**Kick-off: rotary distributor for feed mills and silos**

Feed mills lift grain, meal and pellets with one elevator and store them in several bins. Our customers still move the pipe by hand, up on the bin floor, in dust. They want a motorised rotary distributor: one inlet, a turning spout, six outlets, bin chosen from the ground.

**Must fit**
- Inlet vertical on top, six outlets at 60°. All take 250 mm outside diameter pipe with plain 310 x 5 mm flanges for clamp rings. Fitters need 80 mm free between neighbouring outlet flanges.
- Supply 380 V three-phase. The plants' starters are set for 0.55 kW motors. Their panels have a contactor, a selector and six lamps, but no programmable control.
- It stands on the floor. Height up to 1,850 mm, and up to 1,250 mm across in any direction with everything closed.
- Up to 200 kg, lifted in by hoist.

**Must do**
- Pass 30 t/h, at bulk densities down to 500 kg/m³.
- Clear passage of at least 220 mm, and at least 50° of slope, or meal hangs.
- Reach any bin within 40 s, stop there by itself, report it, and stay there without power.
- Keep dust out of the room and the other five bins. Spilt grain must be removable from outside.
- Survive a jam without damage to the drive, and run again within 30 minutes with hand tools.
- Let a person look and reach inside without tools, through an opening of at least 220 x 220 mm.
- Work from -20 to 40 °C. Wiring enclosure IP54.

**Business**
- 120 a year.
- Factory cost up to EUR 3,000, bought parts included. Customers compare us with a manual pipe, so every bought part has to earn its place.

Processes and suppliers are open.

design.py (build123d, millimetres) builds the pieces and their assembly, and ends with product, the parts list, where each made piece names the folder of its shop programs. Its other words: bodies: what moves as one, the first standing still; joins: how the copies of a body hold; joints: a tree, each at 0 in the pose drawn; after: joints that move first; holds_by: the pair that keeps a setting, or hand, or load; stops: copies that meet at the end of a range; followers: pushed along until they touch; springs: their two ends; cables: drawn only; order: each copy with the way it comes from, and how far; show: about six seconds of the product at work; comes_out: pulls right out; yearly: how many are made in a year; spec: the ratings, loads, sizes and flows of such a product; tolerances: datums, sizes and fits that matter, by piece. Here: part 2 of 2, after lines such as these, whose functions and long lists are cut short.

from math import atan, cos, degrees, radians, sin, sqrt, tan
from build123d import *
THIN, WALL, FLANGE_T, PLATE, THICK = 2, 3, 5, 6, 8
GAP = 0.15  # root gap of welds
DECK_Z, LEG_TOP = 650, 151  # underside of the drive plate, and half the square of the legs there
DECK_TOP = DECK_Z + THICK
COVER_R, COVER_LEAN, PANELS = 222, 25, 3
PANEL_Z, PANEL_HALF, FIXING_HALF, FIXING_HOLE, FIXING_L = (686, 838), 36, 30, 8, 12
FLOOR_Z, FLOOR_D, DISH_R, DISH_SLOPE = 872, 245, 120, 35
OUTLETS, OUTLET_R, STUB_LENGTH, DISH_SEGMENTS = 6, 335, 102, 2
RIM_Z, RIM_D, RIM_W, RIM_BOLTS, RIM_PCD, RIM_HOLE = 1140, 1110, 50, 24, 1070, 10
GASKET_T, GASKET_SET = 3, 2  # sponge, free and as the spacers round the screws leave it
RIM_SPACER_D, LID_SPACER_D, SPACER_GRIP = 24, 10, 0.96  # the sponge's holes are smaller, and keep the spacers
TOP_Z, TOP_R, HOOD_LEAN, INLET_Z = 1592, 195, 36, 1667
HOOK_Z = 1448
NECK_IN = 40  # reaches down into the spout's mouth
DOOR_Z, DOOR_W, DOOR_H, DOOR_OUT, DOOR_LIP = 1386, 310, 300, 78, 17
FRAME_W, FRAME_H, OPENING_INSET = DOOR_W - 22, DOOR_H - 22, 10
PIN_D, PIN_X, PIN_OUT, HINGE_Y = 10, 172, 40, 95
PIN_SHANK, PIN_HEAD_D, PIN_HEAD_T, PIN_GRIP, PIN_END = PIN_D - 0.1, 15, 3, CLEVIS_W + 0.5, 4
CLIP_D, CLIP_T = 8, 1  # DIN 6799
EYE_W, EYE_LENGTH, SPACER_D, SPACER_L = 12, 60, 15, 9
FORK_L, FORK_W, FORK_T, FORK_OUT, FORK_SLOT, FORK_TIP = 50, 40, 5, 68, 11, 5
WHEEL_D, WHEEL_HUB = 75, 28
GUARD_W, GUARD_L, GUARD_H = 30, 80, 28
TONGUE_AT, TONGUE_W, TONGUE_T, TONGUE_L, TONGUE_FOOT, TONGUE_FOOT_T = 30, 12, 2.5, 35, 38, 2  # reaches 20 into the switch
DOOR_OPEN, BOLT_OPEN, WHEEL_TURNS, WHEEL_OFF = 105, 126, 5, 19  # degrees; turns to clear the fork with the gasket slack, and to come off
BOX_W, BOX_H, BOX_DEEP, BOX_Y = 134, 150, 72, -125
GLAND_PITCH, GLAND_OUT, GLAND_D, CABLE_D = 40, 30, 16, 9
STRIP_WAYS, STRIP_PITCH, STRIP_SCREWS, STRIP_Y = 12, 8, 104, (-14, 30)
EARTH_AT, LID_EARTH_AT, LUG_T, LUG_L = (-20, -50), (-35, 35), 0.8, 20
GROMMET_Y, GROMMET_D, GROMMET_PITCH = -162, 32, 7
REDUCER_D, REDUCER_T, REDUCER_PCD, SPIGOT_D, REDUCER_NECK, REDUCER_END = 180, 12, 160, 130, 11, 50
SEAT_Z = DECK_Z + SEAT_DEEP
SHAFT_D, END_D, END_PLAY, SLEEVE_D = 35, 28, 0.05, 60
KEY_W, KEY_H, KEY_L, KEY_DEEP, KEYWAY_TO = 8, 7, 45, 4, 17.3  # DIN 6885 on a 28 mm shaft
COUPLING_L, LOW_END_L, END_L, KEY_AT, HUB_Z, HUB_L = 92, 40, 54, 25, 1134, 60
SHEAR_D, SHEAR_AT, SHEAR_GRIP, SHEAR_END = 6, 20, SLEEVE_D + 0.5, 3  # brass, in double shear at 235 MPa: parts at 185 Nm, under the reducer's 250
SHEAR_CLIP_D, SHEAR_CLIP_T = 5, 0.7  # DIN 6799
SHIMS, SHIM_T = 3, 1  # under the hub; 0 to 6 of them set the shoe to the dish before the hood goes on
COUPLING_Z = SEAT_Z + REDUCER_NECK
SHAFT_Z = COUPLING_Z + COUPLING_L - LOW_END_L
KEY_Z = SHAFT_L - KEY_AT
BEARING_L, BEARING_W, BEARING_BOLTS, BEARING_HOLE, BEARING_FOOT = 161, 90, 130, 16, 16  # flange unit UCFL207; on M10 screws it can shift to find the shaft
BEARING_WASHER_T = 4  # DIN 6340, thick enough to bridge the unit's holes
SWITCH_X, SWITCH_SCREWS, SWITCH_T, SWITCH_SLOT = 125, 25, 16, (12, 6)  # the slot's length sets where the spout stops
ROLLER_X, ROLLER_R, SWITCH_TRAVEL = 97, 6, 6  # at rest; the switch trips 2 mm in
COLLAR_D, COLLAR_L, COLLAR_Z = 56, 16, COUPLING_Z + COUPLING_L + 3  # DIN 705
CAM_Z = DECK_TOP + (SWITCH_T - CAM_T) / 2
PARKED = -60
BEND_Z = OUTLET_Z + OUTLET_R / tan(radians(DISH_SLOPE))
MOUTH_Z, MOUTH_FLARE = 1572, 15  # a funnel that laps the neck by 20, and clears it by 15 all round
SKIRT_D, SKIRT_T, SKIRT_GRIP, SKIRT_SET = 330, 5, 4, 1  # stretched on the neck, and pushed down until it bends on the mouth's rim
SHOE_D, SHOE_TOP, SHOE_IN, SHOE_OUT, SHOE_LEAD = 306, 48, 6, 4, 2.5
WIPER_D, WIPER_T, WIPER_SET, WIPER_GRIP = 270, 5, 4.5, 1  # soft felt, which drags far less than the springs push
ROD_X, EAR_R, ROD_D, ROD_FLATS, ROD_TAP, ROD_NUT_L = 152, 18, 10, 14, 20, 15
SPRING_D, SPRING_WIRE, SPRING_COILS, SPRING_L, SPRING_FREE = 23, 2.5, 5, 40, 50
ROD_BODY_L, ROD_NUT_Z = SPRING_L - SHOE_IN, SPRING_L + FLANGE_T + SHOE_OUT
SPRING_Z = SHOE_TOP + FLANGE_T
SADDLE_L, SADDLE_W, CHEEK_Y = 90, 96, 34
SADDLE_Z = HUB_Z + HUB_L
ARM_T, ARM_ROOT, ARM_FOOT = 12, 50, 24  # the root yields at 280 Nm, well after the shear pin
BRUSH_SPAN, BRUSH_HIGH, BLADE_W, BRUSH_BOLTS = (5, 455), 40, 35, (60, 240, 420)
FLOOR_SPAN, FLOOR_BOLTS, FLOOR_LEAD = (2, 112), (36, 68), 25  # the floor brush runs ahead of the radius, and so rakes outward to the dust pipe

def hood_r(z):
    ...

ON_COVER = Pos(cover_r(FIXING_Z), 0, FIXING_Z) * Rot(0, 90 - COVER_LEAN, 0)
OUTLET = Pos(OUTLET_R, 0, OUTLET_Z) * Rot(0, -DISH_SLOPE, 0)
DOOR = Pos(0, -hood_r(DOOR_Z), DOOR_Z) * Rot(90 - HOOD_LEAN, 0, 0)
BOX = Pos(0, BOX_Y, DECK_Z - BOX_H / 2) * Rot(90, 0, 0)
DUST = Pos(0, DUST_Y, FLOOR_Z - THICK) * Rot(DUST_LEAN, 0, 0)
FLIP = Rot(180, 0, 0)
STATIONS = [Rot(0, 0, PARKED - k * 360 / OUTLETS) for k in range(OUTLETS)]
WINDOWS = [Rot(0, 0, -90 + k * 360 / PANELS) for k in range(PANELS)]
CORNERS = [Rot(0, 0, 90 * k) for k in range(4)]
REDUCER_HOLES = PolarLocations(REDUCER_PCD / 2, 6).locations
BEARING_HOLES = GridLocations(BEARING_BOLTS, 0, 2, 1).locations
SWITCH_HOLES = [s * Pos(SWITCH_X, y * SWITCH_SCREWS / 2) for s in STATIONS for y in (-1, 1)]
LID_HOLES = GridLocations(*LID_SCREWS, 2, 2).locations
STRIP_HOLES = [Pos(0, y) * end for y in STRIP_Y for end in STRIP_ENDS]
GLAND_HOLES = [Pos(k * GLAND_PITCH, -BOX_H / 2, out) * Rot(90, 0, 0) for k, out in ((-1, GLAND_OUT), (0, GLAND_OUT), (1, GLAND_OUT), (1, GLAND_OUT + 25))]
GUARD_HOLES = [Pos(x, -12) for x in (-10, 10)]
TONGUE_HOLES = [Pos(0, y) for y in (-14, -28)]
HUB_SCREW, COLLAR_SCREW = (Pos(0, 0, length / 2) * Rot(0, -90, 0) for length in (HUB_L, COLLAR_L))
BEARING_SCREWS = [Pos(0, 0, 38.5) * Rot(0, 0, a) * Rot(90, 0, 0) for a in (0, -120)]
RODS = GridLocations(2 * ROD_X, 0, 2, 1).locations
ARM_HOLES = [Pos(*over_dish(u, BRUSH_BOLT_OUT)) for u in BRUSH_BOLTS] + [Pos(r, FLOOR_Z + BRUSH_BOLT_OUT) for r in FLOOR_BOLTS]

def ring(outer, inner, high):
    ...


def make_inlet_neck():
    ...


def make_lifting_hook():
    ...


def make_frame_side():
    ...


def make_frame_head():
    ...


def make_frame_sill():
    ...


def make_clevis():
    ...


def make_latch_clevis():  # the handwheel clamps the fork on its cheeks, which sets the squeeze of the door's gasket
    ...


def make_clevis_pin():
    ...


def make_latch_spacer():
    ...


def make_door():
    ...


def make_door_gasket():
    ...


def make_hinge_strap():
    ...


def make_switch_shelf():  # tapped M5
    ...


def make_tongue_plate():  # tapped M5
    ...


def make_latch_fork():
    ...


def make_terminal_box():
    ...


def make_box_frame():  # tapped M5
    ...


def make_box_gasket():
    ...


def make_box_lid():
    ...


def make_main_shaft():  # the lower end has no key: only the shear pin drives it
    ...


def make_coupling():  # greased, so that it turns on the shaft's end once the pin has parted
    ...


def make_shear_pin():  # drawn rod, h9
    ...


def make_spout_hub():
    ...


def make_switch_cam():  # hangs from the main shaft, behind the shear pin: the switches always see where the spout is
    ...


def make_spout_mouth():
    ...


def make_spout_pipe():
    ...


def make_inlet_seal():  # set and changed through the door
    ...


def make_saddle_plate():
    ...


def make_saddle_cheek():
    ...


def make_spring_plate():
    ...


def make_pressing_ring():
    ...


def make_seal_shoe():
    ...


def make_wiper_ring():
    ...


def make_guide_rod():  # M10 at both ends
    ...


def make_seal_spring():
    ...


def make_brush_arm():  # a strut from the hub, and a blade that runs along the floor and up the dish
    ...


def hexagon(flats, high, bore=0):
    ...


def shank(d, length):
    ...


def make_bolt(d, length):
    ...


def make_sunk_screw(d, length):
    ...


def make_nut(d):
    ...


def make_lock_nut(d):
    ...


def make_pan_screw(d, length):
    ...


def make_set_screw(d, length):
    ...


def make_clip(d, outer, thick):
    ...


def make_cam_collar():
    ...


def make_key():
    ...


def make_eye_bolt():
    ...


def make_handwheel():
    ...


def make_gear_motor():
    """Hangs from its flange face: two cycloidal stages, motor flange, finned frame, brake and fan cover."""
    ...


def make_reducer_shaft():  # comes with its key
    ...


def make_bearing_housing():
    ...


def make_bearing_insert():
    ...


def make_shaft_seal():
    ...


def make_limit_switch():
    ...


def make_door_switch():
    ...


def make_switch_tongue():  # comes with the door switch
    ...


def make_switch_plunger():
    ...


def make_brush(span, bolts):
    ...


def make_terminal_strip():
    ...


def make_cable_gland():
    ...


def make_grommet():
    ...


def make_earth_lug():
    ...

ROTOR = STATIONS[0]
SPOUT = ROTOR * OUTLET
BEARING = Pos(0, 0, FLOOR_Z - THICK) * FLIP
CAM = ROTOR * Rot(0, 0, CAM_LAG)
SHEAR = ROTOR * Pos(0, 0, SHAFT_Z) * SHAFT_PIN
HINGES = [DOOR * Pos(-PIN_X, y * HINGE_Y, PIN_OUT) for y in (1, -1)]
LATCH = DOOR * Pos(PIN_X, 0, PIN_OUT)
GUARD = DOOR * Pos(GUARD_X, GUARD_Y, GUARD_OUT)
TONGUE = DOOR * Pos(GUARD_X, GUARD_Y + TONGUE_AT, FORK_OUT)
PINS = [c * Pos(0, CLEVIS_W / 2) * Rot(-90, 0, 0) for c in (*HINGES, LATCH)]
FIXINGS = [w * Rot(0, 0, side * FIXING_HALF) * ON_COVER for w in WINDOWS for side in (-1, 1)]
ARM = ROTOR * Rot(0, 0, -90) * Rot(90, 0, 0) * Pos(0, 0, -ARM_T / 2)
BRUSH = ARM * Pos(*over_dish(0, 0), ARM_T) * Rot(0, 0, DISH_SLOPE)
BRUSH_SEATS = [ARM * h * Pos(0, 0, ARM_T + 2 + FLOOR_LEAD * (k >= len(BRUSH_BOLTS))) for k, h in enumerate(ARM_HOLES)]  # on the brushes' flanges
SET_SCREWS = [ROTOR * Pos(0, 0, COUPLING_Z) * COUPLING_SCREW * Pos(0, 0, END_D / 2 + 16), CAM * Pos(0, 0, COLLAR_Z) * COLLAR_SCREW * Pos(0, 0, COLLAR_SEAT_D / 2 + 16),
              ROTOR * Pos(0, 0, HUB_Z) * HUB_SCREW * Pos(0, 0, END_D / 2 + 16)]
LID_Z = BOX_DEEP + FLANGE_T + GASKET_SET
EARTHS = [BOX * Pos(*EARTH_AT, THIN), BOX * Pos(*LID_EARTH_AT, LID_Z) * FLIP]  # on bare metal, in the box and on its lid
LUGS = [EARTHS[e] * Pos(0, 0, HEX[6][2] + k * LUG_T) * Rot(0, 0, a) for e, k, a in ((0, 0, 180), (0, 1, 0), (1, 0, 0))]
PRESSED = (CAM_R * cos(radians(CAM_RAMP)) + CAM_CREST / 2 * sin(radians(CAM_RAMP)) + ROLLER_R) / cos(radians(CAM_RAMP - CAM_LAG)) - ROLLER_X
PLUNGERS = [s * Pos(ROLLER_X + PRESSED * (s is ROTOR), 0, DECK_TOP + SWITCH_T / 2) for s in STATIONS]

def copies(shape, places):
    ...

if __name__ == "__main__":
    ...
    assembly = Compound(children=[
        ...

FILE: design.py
        Pos(0, 0, TOP_Z - NECK_IN) * make_inlet_neck(),  # Inlet neck-1
        Pos(0, 0, MOUTH_Z - SKIRT_SET) * make_inlet_seal(),  # Inlet seal-1
        *copies(make_lifting_hook(), [c * Pos(hood_r(HOOK_Z) + GAP, PLATE / 2, HOOK_Z) * Rot(90, 0, 0) for c in CORNERS[::2]]),  # Lifting hook

        *copies(make_frame_side(), [DOOR * Plane.YZ.offset(x).location for x in (-FRAME_W / 2, FRAME_W / 2 - WALL)]),  # Frame side
        DOOR * Pos(0, FRAME_H / 2) * Rot(90, 0, 0) * make_frame_head(),  # Frame head-1
        DOOR * Pos(0, WALL - FRAME_H / 2) * Rot(90, 0, 0) * make_frame_sill(),  # Frame sill-1
        *copies(make_clevis(), HINGES),  # Clevis
        LATCH * Rot(0, 0, 180) * make_latch_clevis(),  # Latch clevis-1
        *copies(make_clevis_pin(), PINS),  # Clevis pin
        *copies(make_clip(CLIP_D, 16, CLIP_T), [p * Pos(0, 0, -PIN_GRIP - CLIP_T) for p in PINS]),  # Pin clip
        *copies(make_latch_spacer(), [LATCH * Rot(a, 0, 0) * Pos(0, 0, EYE_W / 2 + GAP) for a in (-90, 90)]),  # Latch spacer
        DOOR * Pos(0, 0, DOOR_OUT) * FLIP * make_door(),  # Door-1
        DOOR * Pos(0, 0, DOOR_OUT - WALL) * FLIP * make_door_gasket(),  # Door gasket-1
        *copies(make_hinge_strap(), HINGES),  # Hinge strap
        DOOR * Pos(DOOR_W / 2, 0, FORK_OUT) * make_latch_fork(),  # Latch fork-1
        GUARD * make_switch_shelf(),  # Switch shelf-1
        GUARD * make_door_switch(),  # Door switch-1
        TONGUE * make_tongue_plate(),  # Tongue plate-1
        TONGUE * make_switch_tongue(),  # Switch tongue-1
        *copies(make_pan_screw(5, 10), [TONGUE * h * Pos(0, 0, -TONGUE_FOOT_T) * FLIP for h in TONGUE_HOLES]),  # Tongue screw
        LATCH * make_eye_bolt(),  # Eye bolt-1
        DOOR * Pos(PIN_X, 0, FORK_OUT + FORK_T) * make_handwheel(),  # Handwheel-1
        BOX * make_terminal_box(),  # Terminal box-1
        BOX * Pos(0, 0, BOX_DEEP) * make_box_frame(),  # Box frame-1
        BOX * Pos(0, 0, BOX_DEEP + FLANGE_T) * make_box_gasket(),  # Box gasket-1
        *copies(ring(LID_SPACER_D, 5.3, GASKET_SET), [BOX * Pos(0, 0, BOX_DEEP + FLANGE_T) * h for h in LID_HOLES]),  # Lid spacer
        BOX * Pos(0, 0, LID_Z) * make_box_lid(),  # Box lid-1
        *copies(make_pan_screw(5, 10), [BOX * Pos(0, 0, LID_Z + THIN) * h for h in LID_HOLES]),  # Lid screw
        *copies(make_terminal_strip(), [BOX * Pos(0, y, THIN) for y in STRIP_Y]),  # Terminal strip
        *copies(make_pan_screw(4, 16), [BOX * Pos(0, 0, THIN + 8) * h for h in STRIP_HOLES]),  # Strip screw
        *copies(make_lock_nut(4), [BOX * h * FLIP for h in STRIP_HOLES]),  # Strip nut
        BOX * Pos(*EARTH_AT) * FLIP * make_bolt(6, 20),  # Earth stud-1
        EARTHS[1] * FLIP * shank(6, 16),  # Lid stud-1
        *copies(make_nut(6), EARTHS),  # Earth nut
        *copies(make_earth_lug(), LUGS),  # Earth lug
        *copies(ring(12, 6.4, 1.6), [lug * Pos(0, 0, LUG_T) for lug in LUGS[1:]]),  # Earth washer
        *copies(make_lock_nut(6), [lug * Pos(0, 0, LUG_T + 1.6) for lug in LUGS[1:]]),  # Earth lock nut
        *copies(make_cable_gland(), [BOX * h for h in GLAND_HOLES]),  # Cable gland
        *copies(hexagon(19, 5, GLAND_D), [BOX * h * Pos(0, 0, -THIN) * FLIP for h in GLAND_HOLES]),  # Gland nut
        Pos(0, GROMMET_Y, DECK_Z) * make_grommet(),  # Grommet-1
        Pos(0, 0, SEAT_Z) * make_gear_motor(),  # Gear motor-1
        ROTOR * Pos(0, 0, SEAT_Z) * make_reducer_shaft(),  # Reducer shaft-1
        *copies(make_sunk_screw(8, 30), [Pos(0, 0, DECK_TOP) * h for h in REDUCER_HOLES]),  # Reducer bolt
        *copies(make_lock_nut(8), [Pos(0, 0, SEAT_Z - REDUCER_T) * h * FLIP for h in REDUCER_HOLES]),  # Reducer nut
        ROTOR * Pos(0, 0, COUPLING_Z) * make_coupling(),  # Coupling-1
        SHEAR * make_shear_pin(),  # Shear pin-1
        *copies(make_clip(SHEAR_CLIP_D, 11, SHEAR_CLIP_T), [SHEAR * Rot(0, 0, 90) * Rot(a, 0, 0) * Pos(0, 0, SHEAR_GRIP / 2) for a in (0, 180)]),  # Shear pin clip

        ROTOR * Pos(0, 0, SHAFT_Z) * make_main_shaft(),  # Main shaft-1
        CAM * Pos(0, 0, COLLAR_Z) * make_cam_collar(),  # Cam collar-1
        CAM * Pos(0, 0, CAM_Z) * make_switch_cam(),  # Switch cam-1
        ROTOR * Pos(END_D / 2 - KEY_DEEP, 0, SHAFT_Z + KEY_Z) * make_key(),  # Key-1
        *copies(ring(40, END_D + 0.3, SHIM_T), [Pos(0, 0, HUB_Z - k * SHIM_T) for k in range(SHIMS, 0, -1)]),  # Hub shim
        *copies(make_set_screw(8, 16), SET_SCREWS),  # Set screw
        BEARING * make_bearing_housing(),  # Bearing housing-1
        ROTOR * BEARING * make_bearing_insert(),  # Bearing insert-1
        *copies(make_set_screw(8, 8), [ROTOR * BEARING * s * Pos(0, 0, SHAFT_D / 2 + 8) for s in BEARING_SCREWS]),  # Bearing set screw
        *copies(make_sunk_screw(10, 40), [Pos(0, 0, FLOOR_Z) * h for h in BEARING_HOLES]),  # Bearing bolt
        *copies(ring(28, 10.5, BEARING_WASHER_T), [BEARING * h * Pos(0, 0, BEARING_FOOT) for h in BEARING_HOLES]),  # Bearing washer
        *copies(make_lock_nut(10), [BEARING * h * Pos(0, 0, BEARING_FOOT + BEARING_WASHER_T) for h in BEARING_HOLES]),  # Bearing nut
        Pos(0, 0, FLOOR_Z) * make_shaft_seal(),  # Shaft seal-1
        *copies(make_limit_switch(), [s * Pos(0, 0, DECK_TOP) for s in STATIONS]),  # Limit switch
        *copies(make_switch_plunger(), PLUNGERS),  # Switch plunger
        *copies(make_bolt(5, 35), [h * Pos(0, 0, DECK_TOP + SWITCH_T) for h in SWITCH_HOLES] + [GUARD * h * Pos(0, 0, GUARD_H) for h in GUARD_HOLES]),  # Switch screw
        *copies(ring(15, 5.3, 1.2), [h * Pos(0, 0, DECK_Z) * FLIP for h in SWITCH_HOLES]),  # Switch washer
        *copies(make_lock_nut(5), [h * Pos(0, 0, DECK_Z - 1.2) * FLIP for h in SWITCH_HOLES]),  # Switch nut
        ROTOR * Pos(0, 0, HUB_Z) * make_spout_hub(),  # Spout hub-1
        ROTOR * Pos(0, 0, SADDLE_Z) * make_saddle_plate(),  # Saddle plate-1
        *copies(make_saddle_cheek(), [ROTOR * Pos(0, y, SADDLE_Z + PLATE) * Rot(90, 0, 0) for y in (-CHEEK_Y, CHEEK_Y + PLATE)]),  # Saddle cheek
        ROTOR * Pos(0, 0, BEND_Z) * make_spout_mouth(),  # Spout mouth-1
        ROTOR * Pos(0, 0, BEND_Z) * Rot(0, -DISH_SLOPE, 0) * FLIP * make_spout_pipe(),  # Spout pipe-1
        SPOUT * Pos(0, 0, SPRING_Z + SPRING_L) * make_spring_plate(),  # Spring plate-1
        SPOUT * make_seal_shoe(),  # Seal shoe-1
        SPOUT * Pos(0, 0, SHOE_TOP - WIPER_SET) * make_wiper_ring(),  # Wiper ring-1
        SPOUT * Pos(0, 0, SHOE_TOP) * make_pressing_ring(),  # Pressing ring-1
        *copies(make_guide_rod(), [SPOUT * r * Pos(0, 0, SPRING_Z) for r in RODS]),  # Guide rod
        *copies(make_seal_spring(), [SPOUT * r * Pos(0, 0, SPRING_Z) for r in RODS]),  # Seal spring

        *copies(make_lock_nut(10), [SPOUT * r * Pos(0, 0, SPRING_Z + ROD_NUT_Z) for r in RODS]),  # Rod nut
        ARM * make_brush_arm(),  # Brush arm-1
        BRUSH * make_brush(BRUSH_SPAN, BRUSH_BOLTS),  # Brush-1
        ARM * Pos(0, FLOOR_Z, ARM_T + FLOOR_LEAD) * make_brush(FLOOR_SPAN, FLOOR_BOLTS),  # Floor brush-1
        *copies(ring(15, 6.4, FLOOR_LEAD), [ARM * h * Pos(0, 0, ARM_T) for h in ARM_HOLES[3:]]),  # Brush spacer
        *copies(ring(12, 6.4, 1.6), BRUSH_SEATS),  # Brush washer
        *copies(make_bolt(6, 25), [seat * Pos(0, 0, 1.6) for seat in BRUSH_SEATS[:3]]),  # Brush bolt
        *copies(make_bolt(6, 50), [seat * Pos(0, 0, 1.6) for seat in BRUSH_SEATS[3:]]),  # Floor brush bolt
        *copies(make_lock_nut(6), [ARM * h * FLIP for h in ARM_HOLES]),  # Brush nut
    ])


def n(name, *numbers):
    """Copies of a piece: n("Leg", 1, 3) are Leg-1 and Leg-3."""
    return [f"{name}-{k}" for k in numbers]


def every(name, count):
    return n(name, *range(1, count + 1))


def at(place, *point):
    return list((place * Pos(*point)).position)


def way(place, *along):
    return list(Vector(at(place, *along)) - place.position)


def made(name, finish, material="mild steel S235", **more):
    return {name: {"folder": name.lower().replace(" ", "_"), "material": material, "finish": finish, **more}}


def bought(name, what, finish="zinc steel", **more):
    return {name: {"bought": what, "finish": finish, **more}}


def thread(male, d, pitch, start, end):
    return {"male": male, "d": d, "pitch": pitch, "from": start, "to": end}


GREEN, YELLOW, GREY = "#1b4d1e paint", "#f5a316 paint", "#2c313a paint"
PIECES = [
    *[made(name, GREEN) for name in (
        "Base rail", "Leg", "Drive plate", "Cover segment", "Hub plate", "Dust pipe", "Dish segment", "Outlet stub", "Pipe flange", "Main flange",
        "Upper cone", "Top plate", "Inlet neck", "Lifting hook", "Frame side", "Frame head", "Frame sill", "Clevis", "Latch clevis", "Switch shelf", "Terminal box",
        "Box frame", "Saddle plate", "Saddle cheek", "Spout mouth", "Spout pipe", "Spring plate", "Brush arm")],
    made("Spout hub", GREEN, "structural steel S355"),
    *[made(name, YELLOW) for name in ("Access panel", "Door", "Hinge strap", "Latch fork", "Tongue plate", "Box lid")],
    *[made(name, "zinc steel") for name in ("Switch cam", "Pressing ring")],
    *[made(name, "zinc steel", "free-cutting steel 11SMnPb30") for name in ("Clevis pin", "Latch spacer")],
    *[made(name, "blackened steel", "steel C45") for name in ("Main shaft", "Coupling")],
    *[made(name, "black rubber", "foam") for name in ("Main gasket", "Box gasket", "Door gasket")],  # closed-cell EPDM sponge
    made("Inlet seal", "black rubber", "rubber NBR"), made("Wiper ring", "felt", "felt"), made("Shear pin", "brass", "brass C360"),
    made("Panel handle", "stainless steel", "stainless steel 304"),
    made("Seal shoe", "white plastic", "HDPE", threads=[thread(False, ROD_D, 1.5, at(r, 0, 0, SHOE_TOP), at(r, 0, 0, SHOE_TOP - ROD_TAP)) for r in RODS]),
    made("Guide rod", "stainless steel", "stainless steel 303", threads=[
        thread(True, ROD_D, 1.5, [0, 0, -FLANGE_T - ROD_TAP], [0, 0, -3]), thread(True, ROD_D, 1.5, [0, 0, ROD_NUT_Z + ROD_NUT_L], [0, 0, ROD_NUT_Z - 2])]),
    made("Seal spring", "stainless steel", "stainless steel 304"),
    bought("Flange bolt", "ISO4017 M8x25", GREEN), bought("Flange nut", "ISO7040 M8", GREEN),  # painted over once they are tight
    bought("Reducer bolt", "ISO10642 M8x30"), bought("Reducer nut", "ISO7040 M8"),
    bought("Bearing bolt", "ISO10642 M10x40"), bought("Bearing nut", "ISO7040 M10"),
    bought("Switch screw", "ISO4017 M5x35"), bought("Switch nut", "ISO7040 M5"), bought("Rod nut", "ISO7040 M10"),
    bought("Brush bolt", "ISO4017 M6x25"), bought("Floor brush bolt", "ISO4017 M6x50"), bought("Brush washer", "ISO7089 M6"), bought("Brush nut", "ISO7040 M6"),
    bought("Earth stud", "ISO4017 M6x20"), bought("Earth nut", "ISO4032 M6"), bought("Earth washer", "ISO7089 M6"), bought("Earth lock nut", "ISO7040 M6"),
    bought("Strip screw", "ISO7045 M4x16"), bought("Strip nut", "ISO10511 M4"),
    bought("Handle screw", "ISO7045 M4x10"), bought("Set screw", "ISO4026 M8x16"),  # both go in with thread lock
    bought("Lid screw", "ISO7045 M5x10"), bought("Tongue screw", "ISO7045 M5x10"), bought("Pin clip", "DIN6799 8"), bought("Shear pin clip", "DIN6799 5"),
    *[bought(name, what, material="steel") for name, what in (
        ("Switch washer", "large washer 5.3 x 15 x 1.2"), ("Flange spacer", "large washer 8.4 x 24 x 2"), ("Lid spacer", "spacer ring 5.3 x 10 x 2"),
        ("Bearing washer", "hardened clamping washer DIN 6340, 10.5 x 28 x 4"), ("Brush spacer", "spacer sleeve 6.4 x 15 x 25"))],
    bought("Cam collar", "set collar DIN 705 A 35, bare", material="mild steel S235",  # plated with the cam, after welding
           threads=[thread(False, 8, 1.25, at(COLLAR_SCREW, 0, 0, SHAFT_D / 2), at(COLLAR_SCREW, 0, 0, COLLAR_D / 2))]),
    bought("Hub shim", "shim ring DIN 988 28x40x1", "steel", material="steel"),
    bought("Lid stud", "weld stud M6x16", "copper", material="mild steel S235", threads=[thread(True, 6, 1, [0, 0, 0], [0, 0, -16])]),
    bought("Earth lug", "tinned ring terminal M6, 2.5 mm2", "tin", material="copper"),
    bought("Cable gland", "GLAND M16", "black plastic"),
    bought("Gland nut", "gland lock nut M16x1.5", "black plastic", material="PA6", threads=[thread(False, GLAND_D, 1.5, [0, 0, 0], [0, 0, 5])]),
    bought("Weld nut", "weld nut DIN 929 M6", GREEN, material="mild steel S235", threads=[thread(False, 6, 1, [0, 0, 0], [0, 0, 5])]),
    bought("Panel screw", "hexagon flange screw M6x12", material="steel", threads=[thread(True, 6, 1, [0, 0, 0], [0, 0, -FIXING_L])]),
    bought("Eye bolt", "eye bolt DIN 444 LB M10x60", material="steel", threads=[thread(True, 10, 1.5, [0, 0, 20], [0, 0, EYE_LENGTH])]),
    bought("Handwheel", "three-spoke handwheel 75 M10", "chrome", material="steel", threads=[thread(False, 10, 1.5, [0, 0, 0], [0, 0, WHEEL_HUB])]),
    bought("Key", "parallel key DIN 6885 A 8x7x45", "steel", material="steel C45"),
    *[bought(name, "cycloidal gear motor with brake, 3-phase induction 380 V 0.55 kW IP55 with thermal protector, 731:1, 1.9 rpm, 250 Nm", finish, material=metal, grams=grams)
      for name, finish, metal, grams in (("Gear motor", GREY, "cast iron", 32000), ("Reducer shaft", "steel", "steel C45", 520))],
    bought("Bearing housing", "flange bearing unit UCFL207", GREY, material="cast iron", grams=750),
    bought("Bearing insert", "flange bearing unit UCFL207", "steel", material="bearing steel 100Cr6", grams=480,
           threads=[thread(False, 8, 1, at(s, 0, 0, SHAFT_D / 2), at(s, 0, 0, 23.5)) for s in BEARING_SCREWS]),
    bought("Bearing set screw", "self-locking set screw M8x1, 8 long, sold with the bearing", "blackened steel", material="steel", threads=[thread(True, 8, 1, [0, 0, 0], [0, 0, -8])]),
    bought("Shaft seal", "V-ring seal V-35S NBR", "black rubber", material="rubber NBR"),
    *[bought(name, "roller plunger limit switch 250 V 5 A IP67, changeover", finish, grams=grams)
      for name, finish, grams in (("Limit switch", "dark grey plastic", 120), ("Switch plunger", "stainless steel", 15))],
    *[bought(name, "tongue-operated safety switch 250 V 3 A IP67, positively opening", finish, grams=grams)
      for name, finish, grams in (("Door switch", "dark grey plastic", 110), ("Switch tongue", "stainless steel", 15))],
    *[bought(name, f"nylon strip brush {end - start} x 30 in a slotted holder", "black plastic", material="PA6", grams=(end - start) // 2)
      for name, (start, end) in (("Brush", BRUSH_SPAN), ("Floor brush", FLOOR_SPAN))],
    bought("Terminal strip", "terminal strip 12-way 450 V 24 A", "white plastic", material="PA6 V0", grams=60),
    bought("Grommet", "rubber grommet 32 x 8 for six cables of 5", "black rubber", material="rubber EPDM"),
    bought("Dust cap", "rubber pipe cap 60", "black rubber", material="rubber EPDM"),
]

OUT, UPWARD, DOWN, FRONT, BACK = way(DOOR, 0, 0, 1), [0, 0, 1], [0, 0, -1], [0, -1, 0], [0, 1, 0]
UP_PIPE, UP_SLOPE = way(SPOUT, 0, 0, 1), way(DOOR, 0, 1, 0)
SIX = range(1, OUTLETS + 1)
DISHES, BRUSH_FIXINGS = every("Dish segment", DISH_SEGMENTS), every("Brush bolt", 3) + every("Floor brush bolt", 2)


def put(names, start=UPWARD, travel=100):
    return {"put": names.split(", ") if isinstance(names, str) else names, "from": start, "travel": travel}


def by_window(names, point, rise, first=()):
    """From its place in the lower cover, up or down, and out through the nearest window."""
    here = Vector(point[0], point[1]) + Vector(first or (0, 0, 0))
    out = max((Vector(way(w, 1, 0, 0)) for w in WINDOWS), key=lambda v: round(v.dot(here - Vector(0, 0.1)), 3))
    return {"put": names, "path": [*([first] if first else []), [0, 0, rise], list(out * 120 - here), list(out * 200)]}


def from_below(name, holes):
    """Down from the drive plate, and out between the legs on the nearer side."""
    return [{"put": [f"{name}-{k}" for k, h in enumerate(holes, 1) if (h.position.X > 1) == (side > 0)], "path": [[0, 0, -30], [side * 30, 0, -25], [side * 400, 0, 0]]} for side in (-1, 1)]


def joined(kind, one, *others):
    return [[one, other, kind] for other in others]


def cable(d, finish, *through):
    return {"d": d, "finish": finish, "through": [["frame", list(point), list(heading)] for point, heading in through]}


def terminal(number, side, out=12):
    """The lower strip has ways 0 to 11, the upper 12 to 23; side 1 is the upper clamp."""
    strip, place = divmod(number, STRIP_WAYS)
    return at(BOX, (place - (STRIP_WAYS - 1) / 2) * STRIP_PITCH, STRIP_Y[strip] + side * 12, THIN + out)


# Ways of the terminal strips; 8 is spare
MAINS, PROTECTOR, COMMONS = (0, 1, 2, 3), (4, 5), (9, 10, 11)  # earth and three phases; the motor's thermal protector; linked, two switches to a way
DOOR_WAYS = (6, 7)  # the door switch, in series with the protector: either drops the contactor
STOPS, ARRIVALS = range(12, 24, 2), range(13, 24, 2)  # break contacts hold the contactor in; make contacts light the lamp and release the conveyor


def switch_cable(k):
    """From a switch round the cover's wall and down through the grommet; its common, break and make cores go on to their terminals."""
    start = (PARKED - k * 360 / OUTLETS + 270) % 360 - 180  # from the front
    side, lane = (1 if start > 0 else -1), int(abs(start) // 60)
    round_wall = [Rot(0, 0, side * a - 90) for a in range(round(abs(start)) - 15, 14, -30)]
    x, y = side * GROMMET_PITCH / 2, GROMMET_Y + GROMMET_PITCH * (1 - lane)
    end = ([x, y, DECK_Z - 10], DOWN)
    return [cable(5, "black rubber", (at(STATIONS[k], SWITCH_X + 38, 0, DECK_TOP + SWITCH_T / 2), way(STATIONS[k], 1, 0, 0)),
                  *[(at(turn, 182, 0, DECK_TOP + 20 + 7 * lane), way(turn, 0, -side, 0)) for turn in round_wall], ([x, y, DECK_TOP + 3], DOWN), end),
            cable(1.5, "blue plastic", end, (terminal(COMMONS[k // 2] + STRIP_WAYS, -1, 26), DOWN), (terminal(COMMONS[k // 2], 1), DOWN)),
            cable(1.5, "brown plastic", end, (terminal(STOPS[k], 1), DOWN)), cable(1.5, "black plastic", end, (terminal(ARRIVALS[k], 1), DOWN))]


def gland_cable(k, ways, side, *through):
    """Cores from one side of those terminals, over the lower strip where it is in the way, and their cable out through a gland."""
    inside, outside = ((at(BOX * GLAND_HOLES[k], 0, 0, z), DOWN) for z in (-20, 25))
    return [cable(CABLE_D, "black rubber", inside, outside, *through),
            *[cable(2 if w in MAINS else 1.5, "brown plastic" if w else "green plastic", (terminal(w, side), [0, 0, side]),
                    *[(terminal(w % STRIP_WAYS, 1, 26), DOWN)] * (side > 0 or w >= STRIP_WAYS), inside) for w in ways]]


def to_door():
    """Up past the leg and the panels, under the dish between two outlets, and round the rim to the door switch."""
    between, corner = Rot(0, 0, -30), Rot(0, 0, -52)
    return [([70, -200, 435], [1, 0, 0]), ([100, -215, 480], UPWARD), ([150, -205, 640], UPWARD), (at(between, 215, 0, 780), UPWARD),
            (at(between, 314, 0, 977), way(between, cos(radians(DISH_SLOPE)), 0, sin(radians(DISH_SLOPE)))), (at(between, 566, 0, 1146), UPWARD),
            (at(corner, 530, 0, 1200), way(corner, 0, -1, 0)), (at(GUARD, 0, -GUARD_L / 2, GUARD_H / 2), UP_SLOPE)]


def to_plant(side):
    """Round the reducer's waist and down behind the motor, toward the plant's control panel."""
    return [([side * 72, -60, 425], BACK), ([side * 72, 40, 420], BACK), ([side * 10, 115, 350], DOWN), ([side * 10, 115, 70], DOWN), ([side * 10, 200, CABLE_D / 2], BACK), ([side * 10, 280, CABLE_D / 2], BACK)]


product = {
    "name": "Rotary grain distributor",
    "yearly": 120,
    "pieces": {name: piece for entry in PIECES for name, piece in entry.items()},
    "bodies": {
        "frame": ["Drive plate-1"],
        "spout": ["Reducer shaft-1", "Coupling-1", "Shear pin-1", *every("Shear pin clip", 2), "Main shaft-1", "Cam collar-1", "Switch cam-1", "Key-1",
                  *every("Set screw", 3), "Bearing insert-1", *every("Bearing set screw", 2), "Shaft seal-1", *every("Hub shim", SHIMS), "Spout hub-1",
                  "Saddle plate-1", *every("Saddle cheek", 2), "Spout mouth-1", "Spout pipe-1", "Spring plate-1", *every("Seal spring", 2),
                  "Brush arm-1", "Brush-1", "Floor brush-1", *every("Brush spacer", 2), *every("Brush washer", 5), *BRUSH_FIXINGS, *every("Brush nut", 5)],
        "shoe": ["Seal shoe-1", "Wiper ring-1", "Pressing ring-1", *every("Guide rod", 2), *every("Rod nut", 2)],
        "door": ["Door-1", "Door gasket-1", *every("Hinge strap", 2), "Latch fork-1", "Tongue plate-1", "Switch tongue-1", *every("Tongue screw", 2)],
        "eye bolt": ["Eye bolt-1"],
        "handwheel": ["Handwheel-1"],
        **{f"plunger {k}": n("Switch plunger", k) for k in SIX},
    },
    "joins": [  # MIG welds, ground flush where the shoe runs; the nuts are projection welded, the lid's stud is stud welded
        *[j for k in range(1, 5) for j in joined("weld", f"Base rail-{k}", f"Base rail-{k % 4 + 1}", f"Leg-{k}", f"Leg-{k % 4 + 1}")],
        *joined("weld", "Drive plate-1", *every("Leg", 4), *every("Cover segment", 3), "Dust pipe-1", "Terminal box-1", "Box frame-1"),
        *[j for k in (1, 2, 3) for j in joined("weld", f"Cover segment-{k}", f"Cover segment-{k % 3 + 1}", *n("Weld nut", 2 * k, 2 * k % 6 + 1))],
        *joined("weld", "Hub plate-1", *every("Cover segment", 3), "Dust pipe-1", *DISHES),
        *joined("weld", "Dish segment-1", "Dish segment-2", *n("Outlet stub", 6, 1, 2), "Main flange-1"),
        *joined("weld", "Dish segment-2", *n("Outlet stub", 3, 4, 5), "Main flange-1"),
        *[[f"Outlet stub-{k}", f"Pipe flange-{k}", "weld"] for k in SIX],
        *joined("weld", "Upper cone-1", "Main flange-2", "Top plate-1", *every("Lifting hook", 2), *every("Frame side", 2), "Frame head-1", "Frame sill-1"),
        *joined("weld", "Inlet neck-1", "Top plate-1", "Pipe flange-7"),
        *joined("weld", "Frame side-1", "Frame head-1", "Frame sill-1", *n("Clevis", 1, 2)),
        *joined("weld", "Frame side-2", "Frame head-1", "Frame sill-1", "Latch clevis-1", "Switch shelf-1"),
        *joined("weld", "Door-1", *every("Hinge strap", 2), "Latch fork-1", "Tongue plate-1"),
        *joined("weld", "Saddle plate-1", "Spout hub-1", *every("Saddle cheek", 2)),
        *joined("weld", "Spout pipe-1", *every("Saddle cheek", 2), "Spout mouth-1", "Spring plate-1"),
        ["Terminal box-1", "Box frame-1", "weld"], ["Cam collar-1", "Switch cam-1", "weld"], ["Spout hub-1", "Brush arm-1", "weld"],
        ["Lid stud-1", "Box lid-1", "weld"], ["Door gasket-1", "Door-1", "glue"],
        # rubber, stretched on by hand; the cap pulls off, for emptying or for the plant's dust line
        ["Shaft seal-1", "Main shaft-1", "press"], ["Inlet seal-1", "Inlet neck-1", "press"], ["Dust cap-1", "Dust pipe-1", "press"],
        ["Grommet-1", "Drive plate-1", "snap"], *[[f"Pin clip-{k}", f"Clevis pin-{k}", "snap"] for k in (1, 2, 3)],
        *joined("snap", "Shear pin-1", *every("Shear pin clip", 2)),
    ],

    "joints": [
        {"name": "index", "type": "hinge", "on": "frame", "moves": "spout", "at": [0, 0, DECK_Z], "axis": DOWN, "holds_by": ["Gear motor-1", "Reducer shaft-1"]},
        {"name": "seal", "type": "slide", "on": "spout", "moves": "shoe", "at": at(SPOUT, 0, 0, SPRING_Z), "axis": UP_PIPE, "range": [-SHOE_OUT, SHOE_IN]},
        {"name": "swing", "type": "hinge", "on": "frame", "moves": "eye bolt", "at": at(LATCH, 0, 0, 0), "axis": UP_SLOPE, "range": [0, BOLT_OPEN],
         "after": {"unscrew": 360 * WHEEL_TURNS}, "holds_by": "hand"},
        {"name": "unscrew", "type": "screw", "on": "eye bolt", "moves": "handwheel", "at": at(LATCH, 0, 0, 0), "axis": OUT, "pitch": 1.5,
         "range": [0, 360 * WHEEL_OFF], "comes_out": True},
        {"name": "open", "type": "hinge", "on": "frame", "moves": "door", "at": at(HINGES[0], 0, 0, 0), "axis": way(DOOR, 0, -1, 0), "range": [0, DOOR_OPEN],
         "after": {"unscrew": 360 * WHEEL_TURNS, "swing": BOLT_OPEN}, "holds_by": "hand"},  # open, door and eye bolt lie on their stops, past centre
        *[{"name": f"switch {k}", "type": "slide", "on": "frame", "moves": f"plunger {k}", "at": at(p, 0, 0, 0), "axis": way(p, 1, 0, 0),
           "range": [-PRESSED * (k == 1), SWITCH_TRAVEL - PRESSED * (k == 1)]} for k, p in zip(SIX, PLUNGERS)],
    ],
    "stops": [
        {"joint": "open", "at": DOOR_OPEN, "between": ["Hinge strap-1", "Clevis-1"]},
        {"joint": "open", "at": 0, "between": ["Latch fork-1", "Latch clevis-1"]},
        {"joint": "swing", "at": BOLT_OPEN, "between": ["Eye bolt-1", "Latch clevis-1"]},
        {"joint": "unscrew", "at": 0, "between": ["Handwheel-1", "Latch fork-1"]},
    ],
    "followers": [
        {"joint": "seal", "between": ["Seal shoe-1", *DISHES], "toward": -1},
        *[{"joint": f"switch {k}", "between": [f"Switch plunger-{k}", "Switch cam-1"], "toward": -1} for k in SIX],
    ],
    "springs": [{"copy": f"Seal spring-{k}", "from": ["shoe", at(SPOUT * r, 0, 0, SPRING_Z)], "to": ["spout", at(SPOUT * r, 0, 0, SPRING_Z + SPRING_L)]}
                for k, r in enumerate(RODS, 1)],
    "cables": [  # fuses, lockable isolator, contactor, overload relay and station lamps are in the plant's panel; the timing relay from the box joins them
        *[c for k in range(OUTLETS) for c in switch_cable(k)],
        *gland_cable(0, MAINS, -1, *to_plant(-1)),  # supply, from the panel's contactor
        *gland_cable(1, MAINS + PROTECTOR, 1, ([0, -104, 375], DOWN), ([0, -98, SEAT_Z - 316], DOWN)),  # motor, brake and protector
        *gland_cable(2, [PROTECTOR[0], DOOR_WAYS[1], COMMONS[0], *STOPS, *ARRIVALS], -1, *to_plant(1)),  # back to the contactor's coil, the lamps and the conveyor's relay
        *gland_cable(3, DOOR_WAYS, 1, *to_door()),  # door switch
        *[cable(1.5, "blue plastic", (terminal(a, -1), DOWN), (terminal(b, -1), UPWARD)) for a, b in (*zip(COMMONS, COMMONS[1:]), (PROTECTOR[1], DOOR_WAYS[0]))],
        cable(3, "green plastic", (terminal(0, -1), DOWN), (at(LUGS[0], LUG_L, 0, 2), [1, 0, 0])),
        cable(3, "green plastic", (at(LUGS[1], LUG_L, 0, 2), [1, 0, 0]), (at(BOX, 20, -45, 45), FRONT), (at(BOX, -10, -30, 58), [-1, 0, 0]),
              (at(BOX, -10, -5, 62), [1, 0, 0]), (at(BOX, 25, 15, 66), UPWARD), (at(LUGS[2], LUG_L, 0, 2), [-1, 0, 0])),  # slack for taking the lid off
    ],
    "order": [  # each weldment is painted before anything is glued or screwed to it
        *[{"group": f"cover {k}", "steps": [put(f"Cover segment-{k}"), *[put(f"Weld nut-{j}", way(FIXINGS[j - 1], 0, 0, -1), 30) for j in (2 * k, 2 * k % 6 + 1)]]} for k in (1, 2, 3)],
        {"group": "floor", "steps": [put("Hub plate-1"), put("Dust pipe-1", DOWN)]},
        {"group": "drum", "steps": [  # welded on a mandrel; then the reducer's seat is cut, and locates the jig for dish, stubs and flange
            put("Drive plate-1"), *[put(f"@cover {k}", way(w * Rot(0, 0, 180 / PANELS), 1, 0, 0), 300) for k, w in enumerate(WINDOWS, 1)],
            put("@floor", way(DUST, 0, 0, 1), 320)]},
        *[put(f"Base rail-{k}") for k in range(1, 5)], put(every("Leg", 4)), put("@drum"),
        *[{"put": [name], "path": [[0, 0, -10], [0, -300, 0]]} for name in ("Terminal box-1", "Box frame-1")],
        *[put(half, travel=320) for half in DISHES], put("Main flange-1"),
        *[put(f"{name}-{k}", way(s * OUTLET, 0, 0, -1), 150) for name in ("Outlet stub", "Pipe flange") for k, s in zip(SIX, STATIONS)],
        {"group": "hood", "steps": [
            put("Main flange-2"), put("Upper cone-1"), put("Top plate-1"), put("Inlet neck-1"), put("Pipe flange-7"), put(every("Lifting hook", 2), travel=250),
            put(every("Frame side", 2), OUT, 150), put("Frame head-1, Frame sill-1", OUT, 150), put([*every("Clevis", 2), "Latch clevis-1", "Switch shelf-1"], OUT, 150),
            put("Inlet seal-1", DOWN, 40)]},
        {"group": "door", "steps": [put("Door-1"), put([*every("Hinge strap", 2), "Latch fork-1", "Tongue plate-1"], OUT), put("Door gasket-1", way(DOOR, 0, 0, -1)),
                                    put("Switch tongue-1", way(DOOR, 0, 0, -1)), put(every("Tongue screw", 2), way(DOOR, 0, 0, -1), 30)]},
        {"group": "shoe", "steps": [put("Seal shoe-1"), put("Wiper ring-1", UP_PIPE), put("Pressing ring-1", UP_PIPE),
                                    put(every("Guide rod", 2), UP_PIPE), put(every("Seal spring", 2), UP_PIPE)]},
        {"group": "spout", "steps": [
            put("Spout pipe-1"), put("Spring plate-1", way(SPOUT, 0, 0, -1)), put("Spout mouth-1"),
            put(every("Saddle cheek", 2), DOWN), put("Saddle plate-1", DOWN), put("Spout hub-1", DOWN), put("Brush arm-1", way(ROTOR, 0, -1, 0)),
            put("@shoe", way(SPOUT, 0, 0, -1)), {"put": every("Rod nut", 2), "path": [way(SPOUT, 0, 0, 30), way(SPOUT, 0, 400, 0)]},
            put("Brush-1", way(BRUSH, 0, -1, 0)),
            *[put(names, way(ARM, 0, 0, 1), 60) for names in (every("Brush spacer", 2), "Floor brush-1", every("Brush washer", 5), BRUSH_FIXINGS)],
            put(every("Brush nut", 5), way(ARM, 0, 0, -1), 30)]},
        put("Dust cap-1", way(DUST, 0, 0, -1), 40), by_window(["Grommet-1"], (0, GROMMET_Y), 70),
        put("Earth stud-1", BACK, 30), *[put(name, FRONT) for name in ("Earth nut-1", *n("Earth lug", 1, 2), "Earth washer-1", "Earth lock nut-1")],
        put(every("Terminal strip", 2), FRONT), put(every("Strip screw", 4), FRONT), put(every("Strip nut", 4), BACK, 20),
        put(every("Cable gland", 4), DOWN, 30), {"put": every("Gland nut", 4), "path": [[0, 0, 30], [0, -100, 0]]},
        {"put": ["Gear motor-1", "Reducer shaft-1"], "path": [[0, 0, -65], [-250, 0, 0], [0, 0, 40], [-400, 0, 0]]},
        *[by_window(n("Reducer bolt", k), at(h, 0, 0, 0), 95) for k, h in enumerate(REDUCER_HOLES, 1)],
        *from_below("Reducer nut", REDUCER_HOLES),
        by_window(["Coupling-1"], (0, 0), 52), by_window(["Set screw-1"], at(ROTOR, 0, 25, 0), 60, way(ROTOR, 0, 30, 0)),
        {"group": "cam", "steps": [put("Cam collar-1"), put("Switch cam-1", way(CAM, 1, 0, 0))]}, by_window(["@cam"], (0, 0), 42),
        by_window(["Bearing housing-1", "Bearing insert-1"], (1, 1), -44), put("Main shaft-1", travel=500),

        {"group": "shear pin", "steps": [put("Shear pin-1"), put("Shear pin clip-1", UPWARD, 15)]}, put("@shear pin", way(SHEAR, 0, 0, 1), 260),
        by_window(["Shear pin clip-2"], at(SHEAR, 0, 0, -SHEAR_GRIP / 2), 15), by_window(["Set screw-2"], at(CAM, -25, 0, 0), 10, way(CAM, -20, 0, 0)),
        put(every("Bearing bolt", 2), travel=320),  # only now, where the shaft has put it, is the bearing bolted fast
        *[by_window(n(name, k), at(h, 0, 0, 0), -40) for name in ("Bearing washer", "Bearing nut") for k, h in enumerate(BEARING_HOLES, 1)],
        # these two come in the bearing, and are only tightened here
        *[by_window(n("Bearing set screw", k), at(ROTOR * BEARING * s, 0, 0, 25), -30, way(ROTOR * BEARING * s, 0, 0, 30)) for k, s in enumerate(BEARING_SCREWS, 1)],
        put("Shaft seal-1", travel=350), *[put(shim) for shim in every("Hub shim", SHIMS)], put("Key-1", way(ROTOR, 1, 0, 0), 30),
        *[by_window([f"Limit switch-{k}", f"Switch plunger-{k}"], at(s, SWITCH_X, 0, 0), 75) for k, s in zip(SIX, STATIONS)],
        *[by_window(n("Switch screw", k), at(h, 0, 0, 0), 75) for k, h in enumerate(SWITCH_HOLES, 1)],
        *from_below("Switch washer", SWITCH_HOLES), *from_below("Switch nut", SWITCH_HOLES),
        put("@spout", travel=350), put("Set screw-3", way(ROTOR, -1, 0, 0), 40),
        put("Main gasket-1", travel=500), put(every("Flange spacer", RIM_BOLTS), travel=20), put("@hood", travel=500),
        put(every("Flange bolt", RIM_BOLTS), travel=40), put(every("Flange nut", RIM_BOLTS), DOWN, 25),
        put("Door switch-1", OUT), put(n("Switch screw", 13, 14), OUT, 40),
        put("@door", OUT), put("Eye bolt-1", way(DOOR, 1, 0, 0)), put(every("Latch spacer", 2), way(DOOR, 1, 0, 0)),
        put(every("Clevis pin", 3), UP_SLOPE, 50), put(n("Pin clip", 1, 2, 3), OUT, 15), put("Handwheel-1", OUT, 40),
        {"group": "lid", "steps": [put("Box lid-1"), *[put(name, BACK, 30) for name in ("Lid stud-1", "Earth nut-2", "Earth lug-3", "Earth washer-2", "Earth lock nut-2")]]},
        put("Box gasket-1", FRONT, 30), put(every("Lid spacer", 4), FRONT, 30), put("@lid", FRONT, 30), put(every("Lid screw", 4), FRONT, 30),
        *[step for k, w in enumerate(WINDOWS, 1) for step in (
            {"group": f"panel {k}", "steps": [put(f"Access panel-{k}"), put(f"Panel handle-{k}", way(w * ON_COVER, 0, 0, 1)),
                                              put(n("Handle screw", 2 * k - 1, 2 * k), way(w * ON_COVER, 0, 0, -1), 30)]},
            put(f"@panel {k}", way(w, 1, 0, 0), 30))],
        *[put(f"Panel screw-{k}", way(p, 0, 0, 1), 20) for k, p in enumerate(FIXINGS, 1)],
    ],
    "show": [  # the door stays open only to give a view of the spout; on the machine its switch stops the drive
        {"move": {"unscrew": 360 * WHEEL_TURNS}, "seconds": 0.8}, {"move": {"swing": BOLT_OPEN}, "seconds": 0.5}, {"move": {"open": DOOR_OPEN}, "seconds": 1},
        *[{"move": {"index": angle}, "seconds": seconds} for angle, seconds in ((60, 0.9), (120, 0.9), (360, 2.4))],
    ],
    "tolerances": {"together": [["Coupling", "Main shaft"]]},
    "spec": {
        "size": [RIM_D, RIM_D, INLET_Z], "volts": 380, "watts": 550, "celsius": [-20, 40],
        "ip": 54,  # of the terminal box; motor and switches are sealed by themselves
        "loads": [{"joint": "index", "newton_metres": 250},  # the reducer's rating; the shear pin parts below it, and all else bears it
                  {"joint": "open", "newtons": 100},
                  *[{"on": hook, "newtons": 900, "way": UPWARD, "at": [side * (hood_r(HOOK_Z) + 76), 0, HOOK_Z - 31]} for hook, side in zip(every("Lifting hook", 2), (1, -1))]],
        "flows": [{"of": "grain", "bar": 0, "in": [0, 0, INLET_Z - 20], "out": at(SPOUT, 0, 0, 20 - STUB_LENGTH), "open": {"index": 0}, "bore": 235}],
    },
}
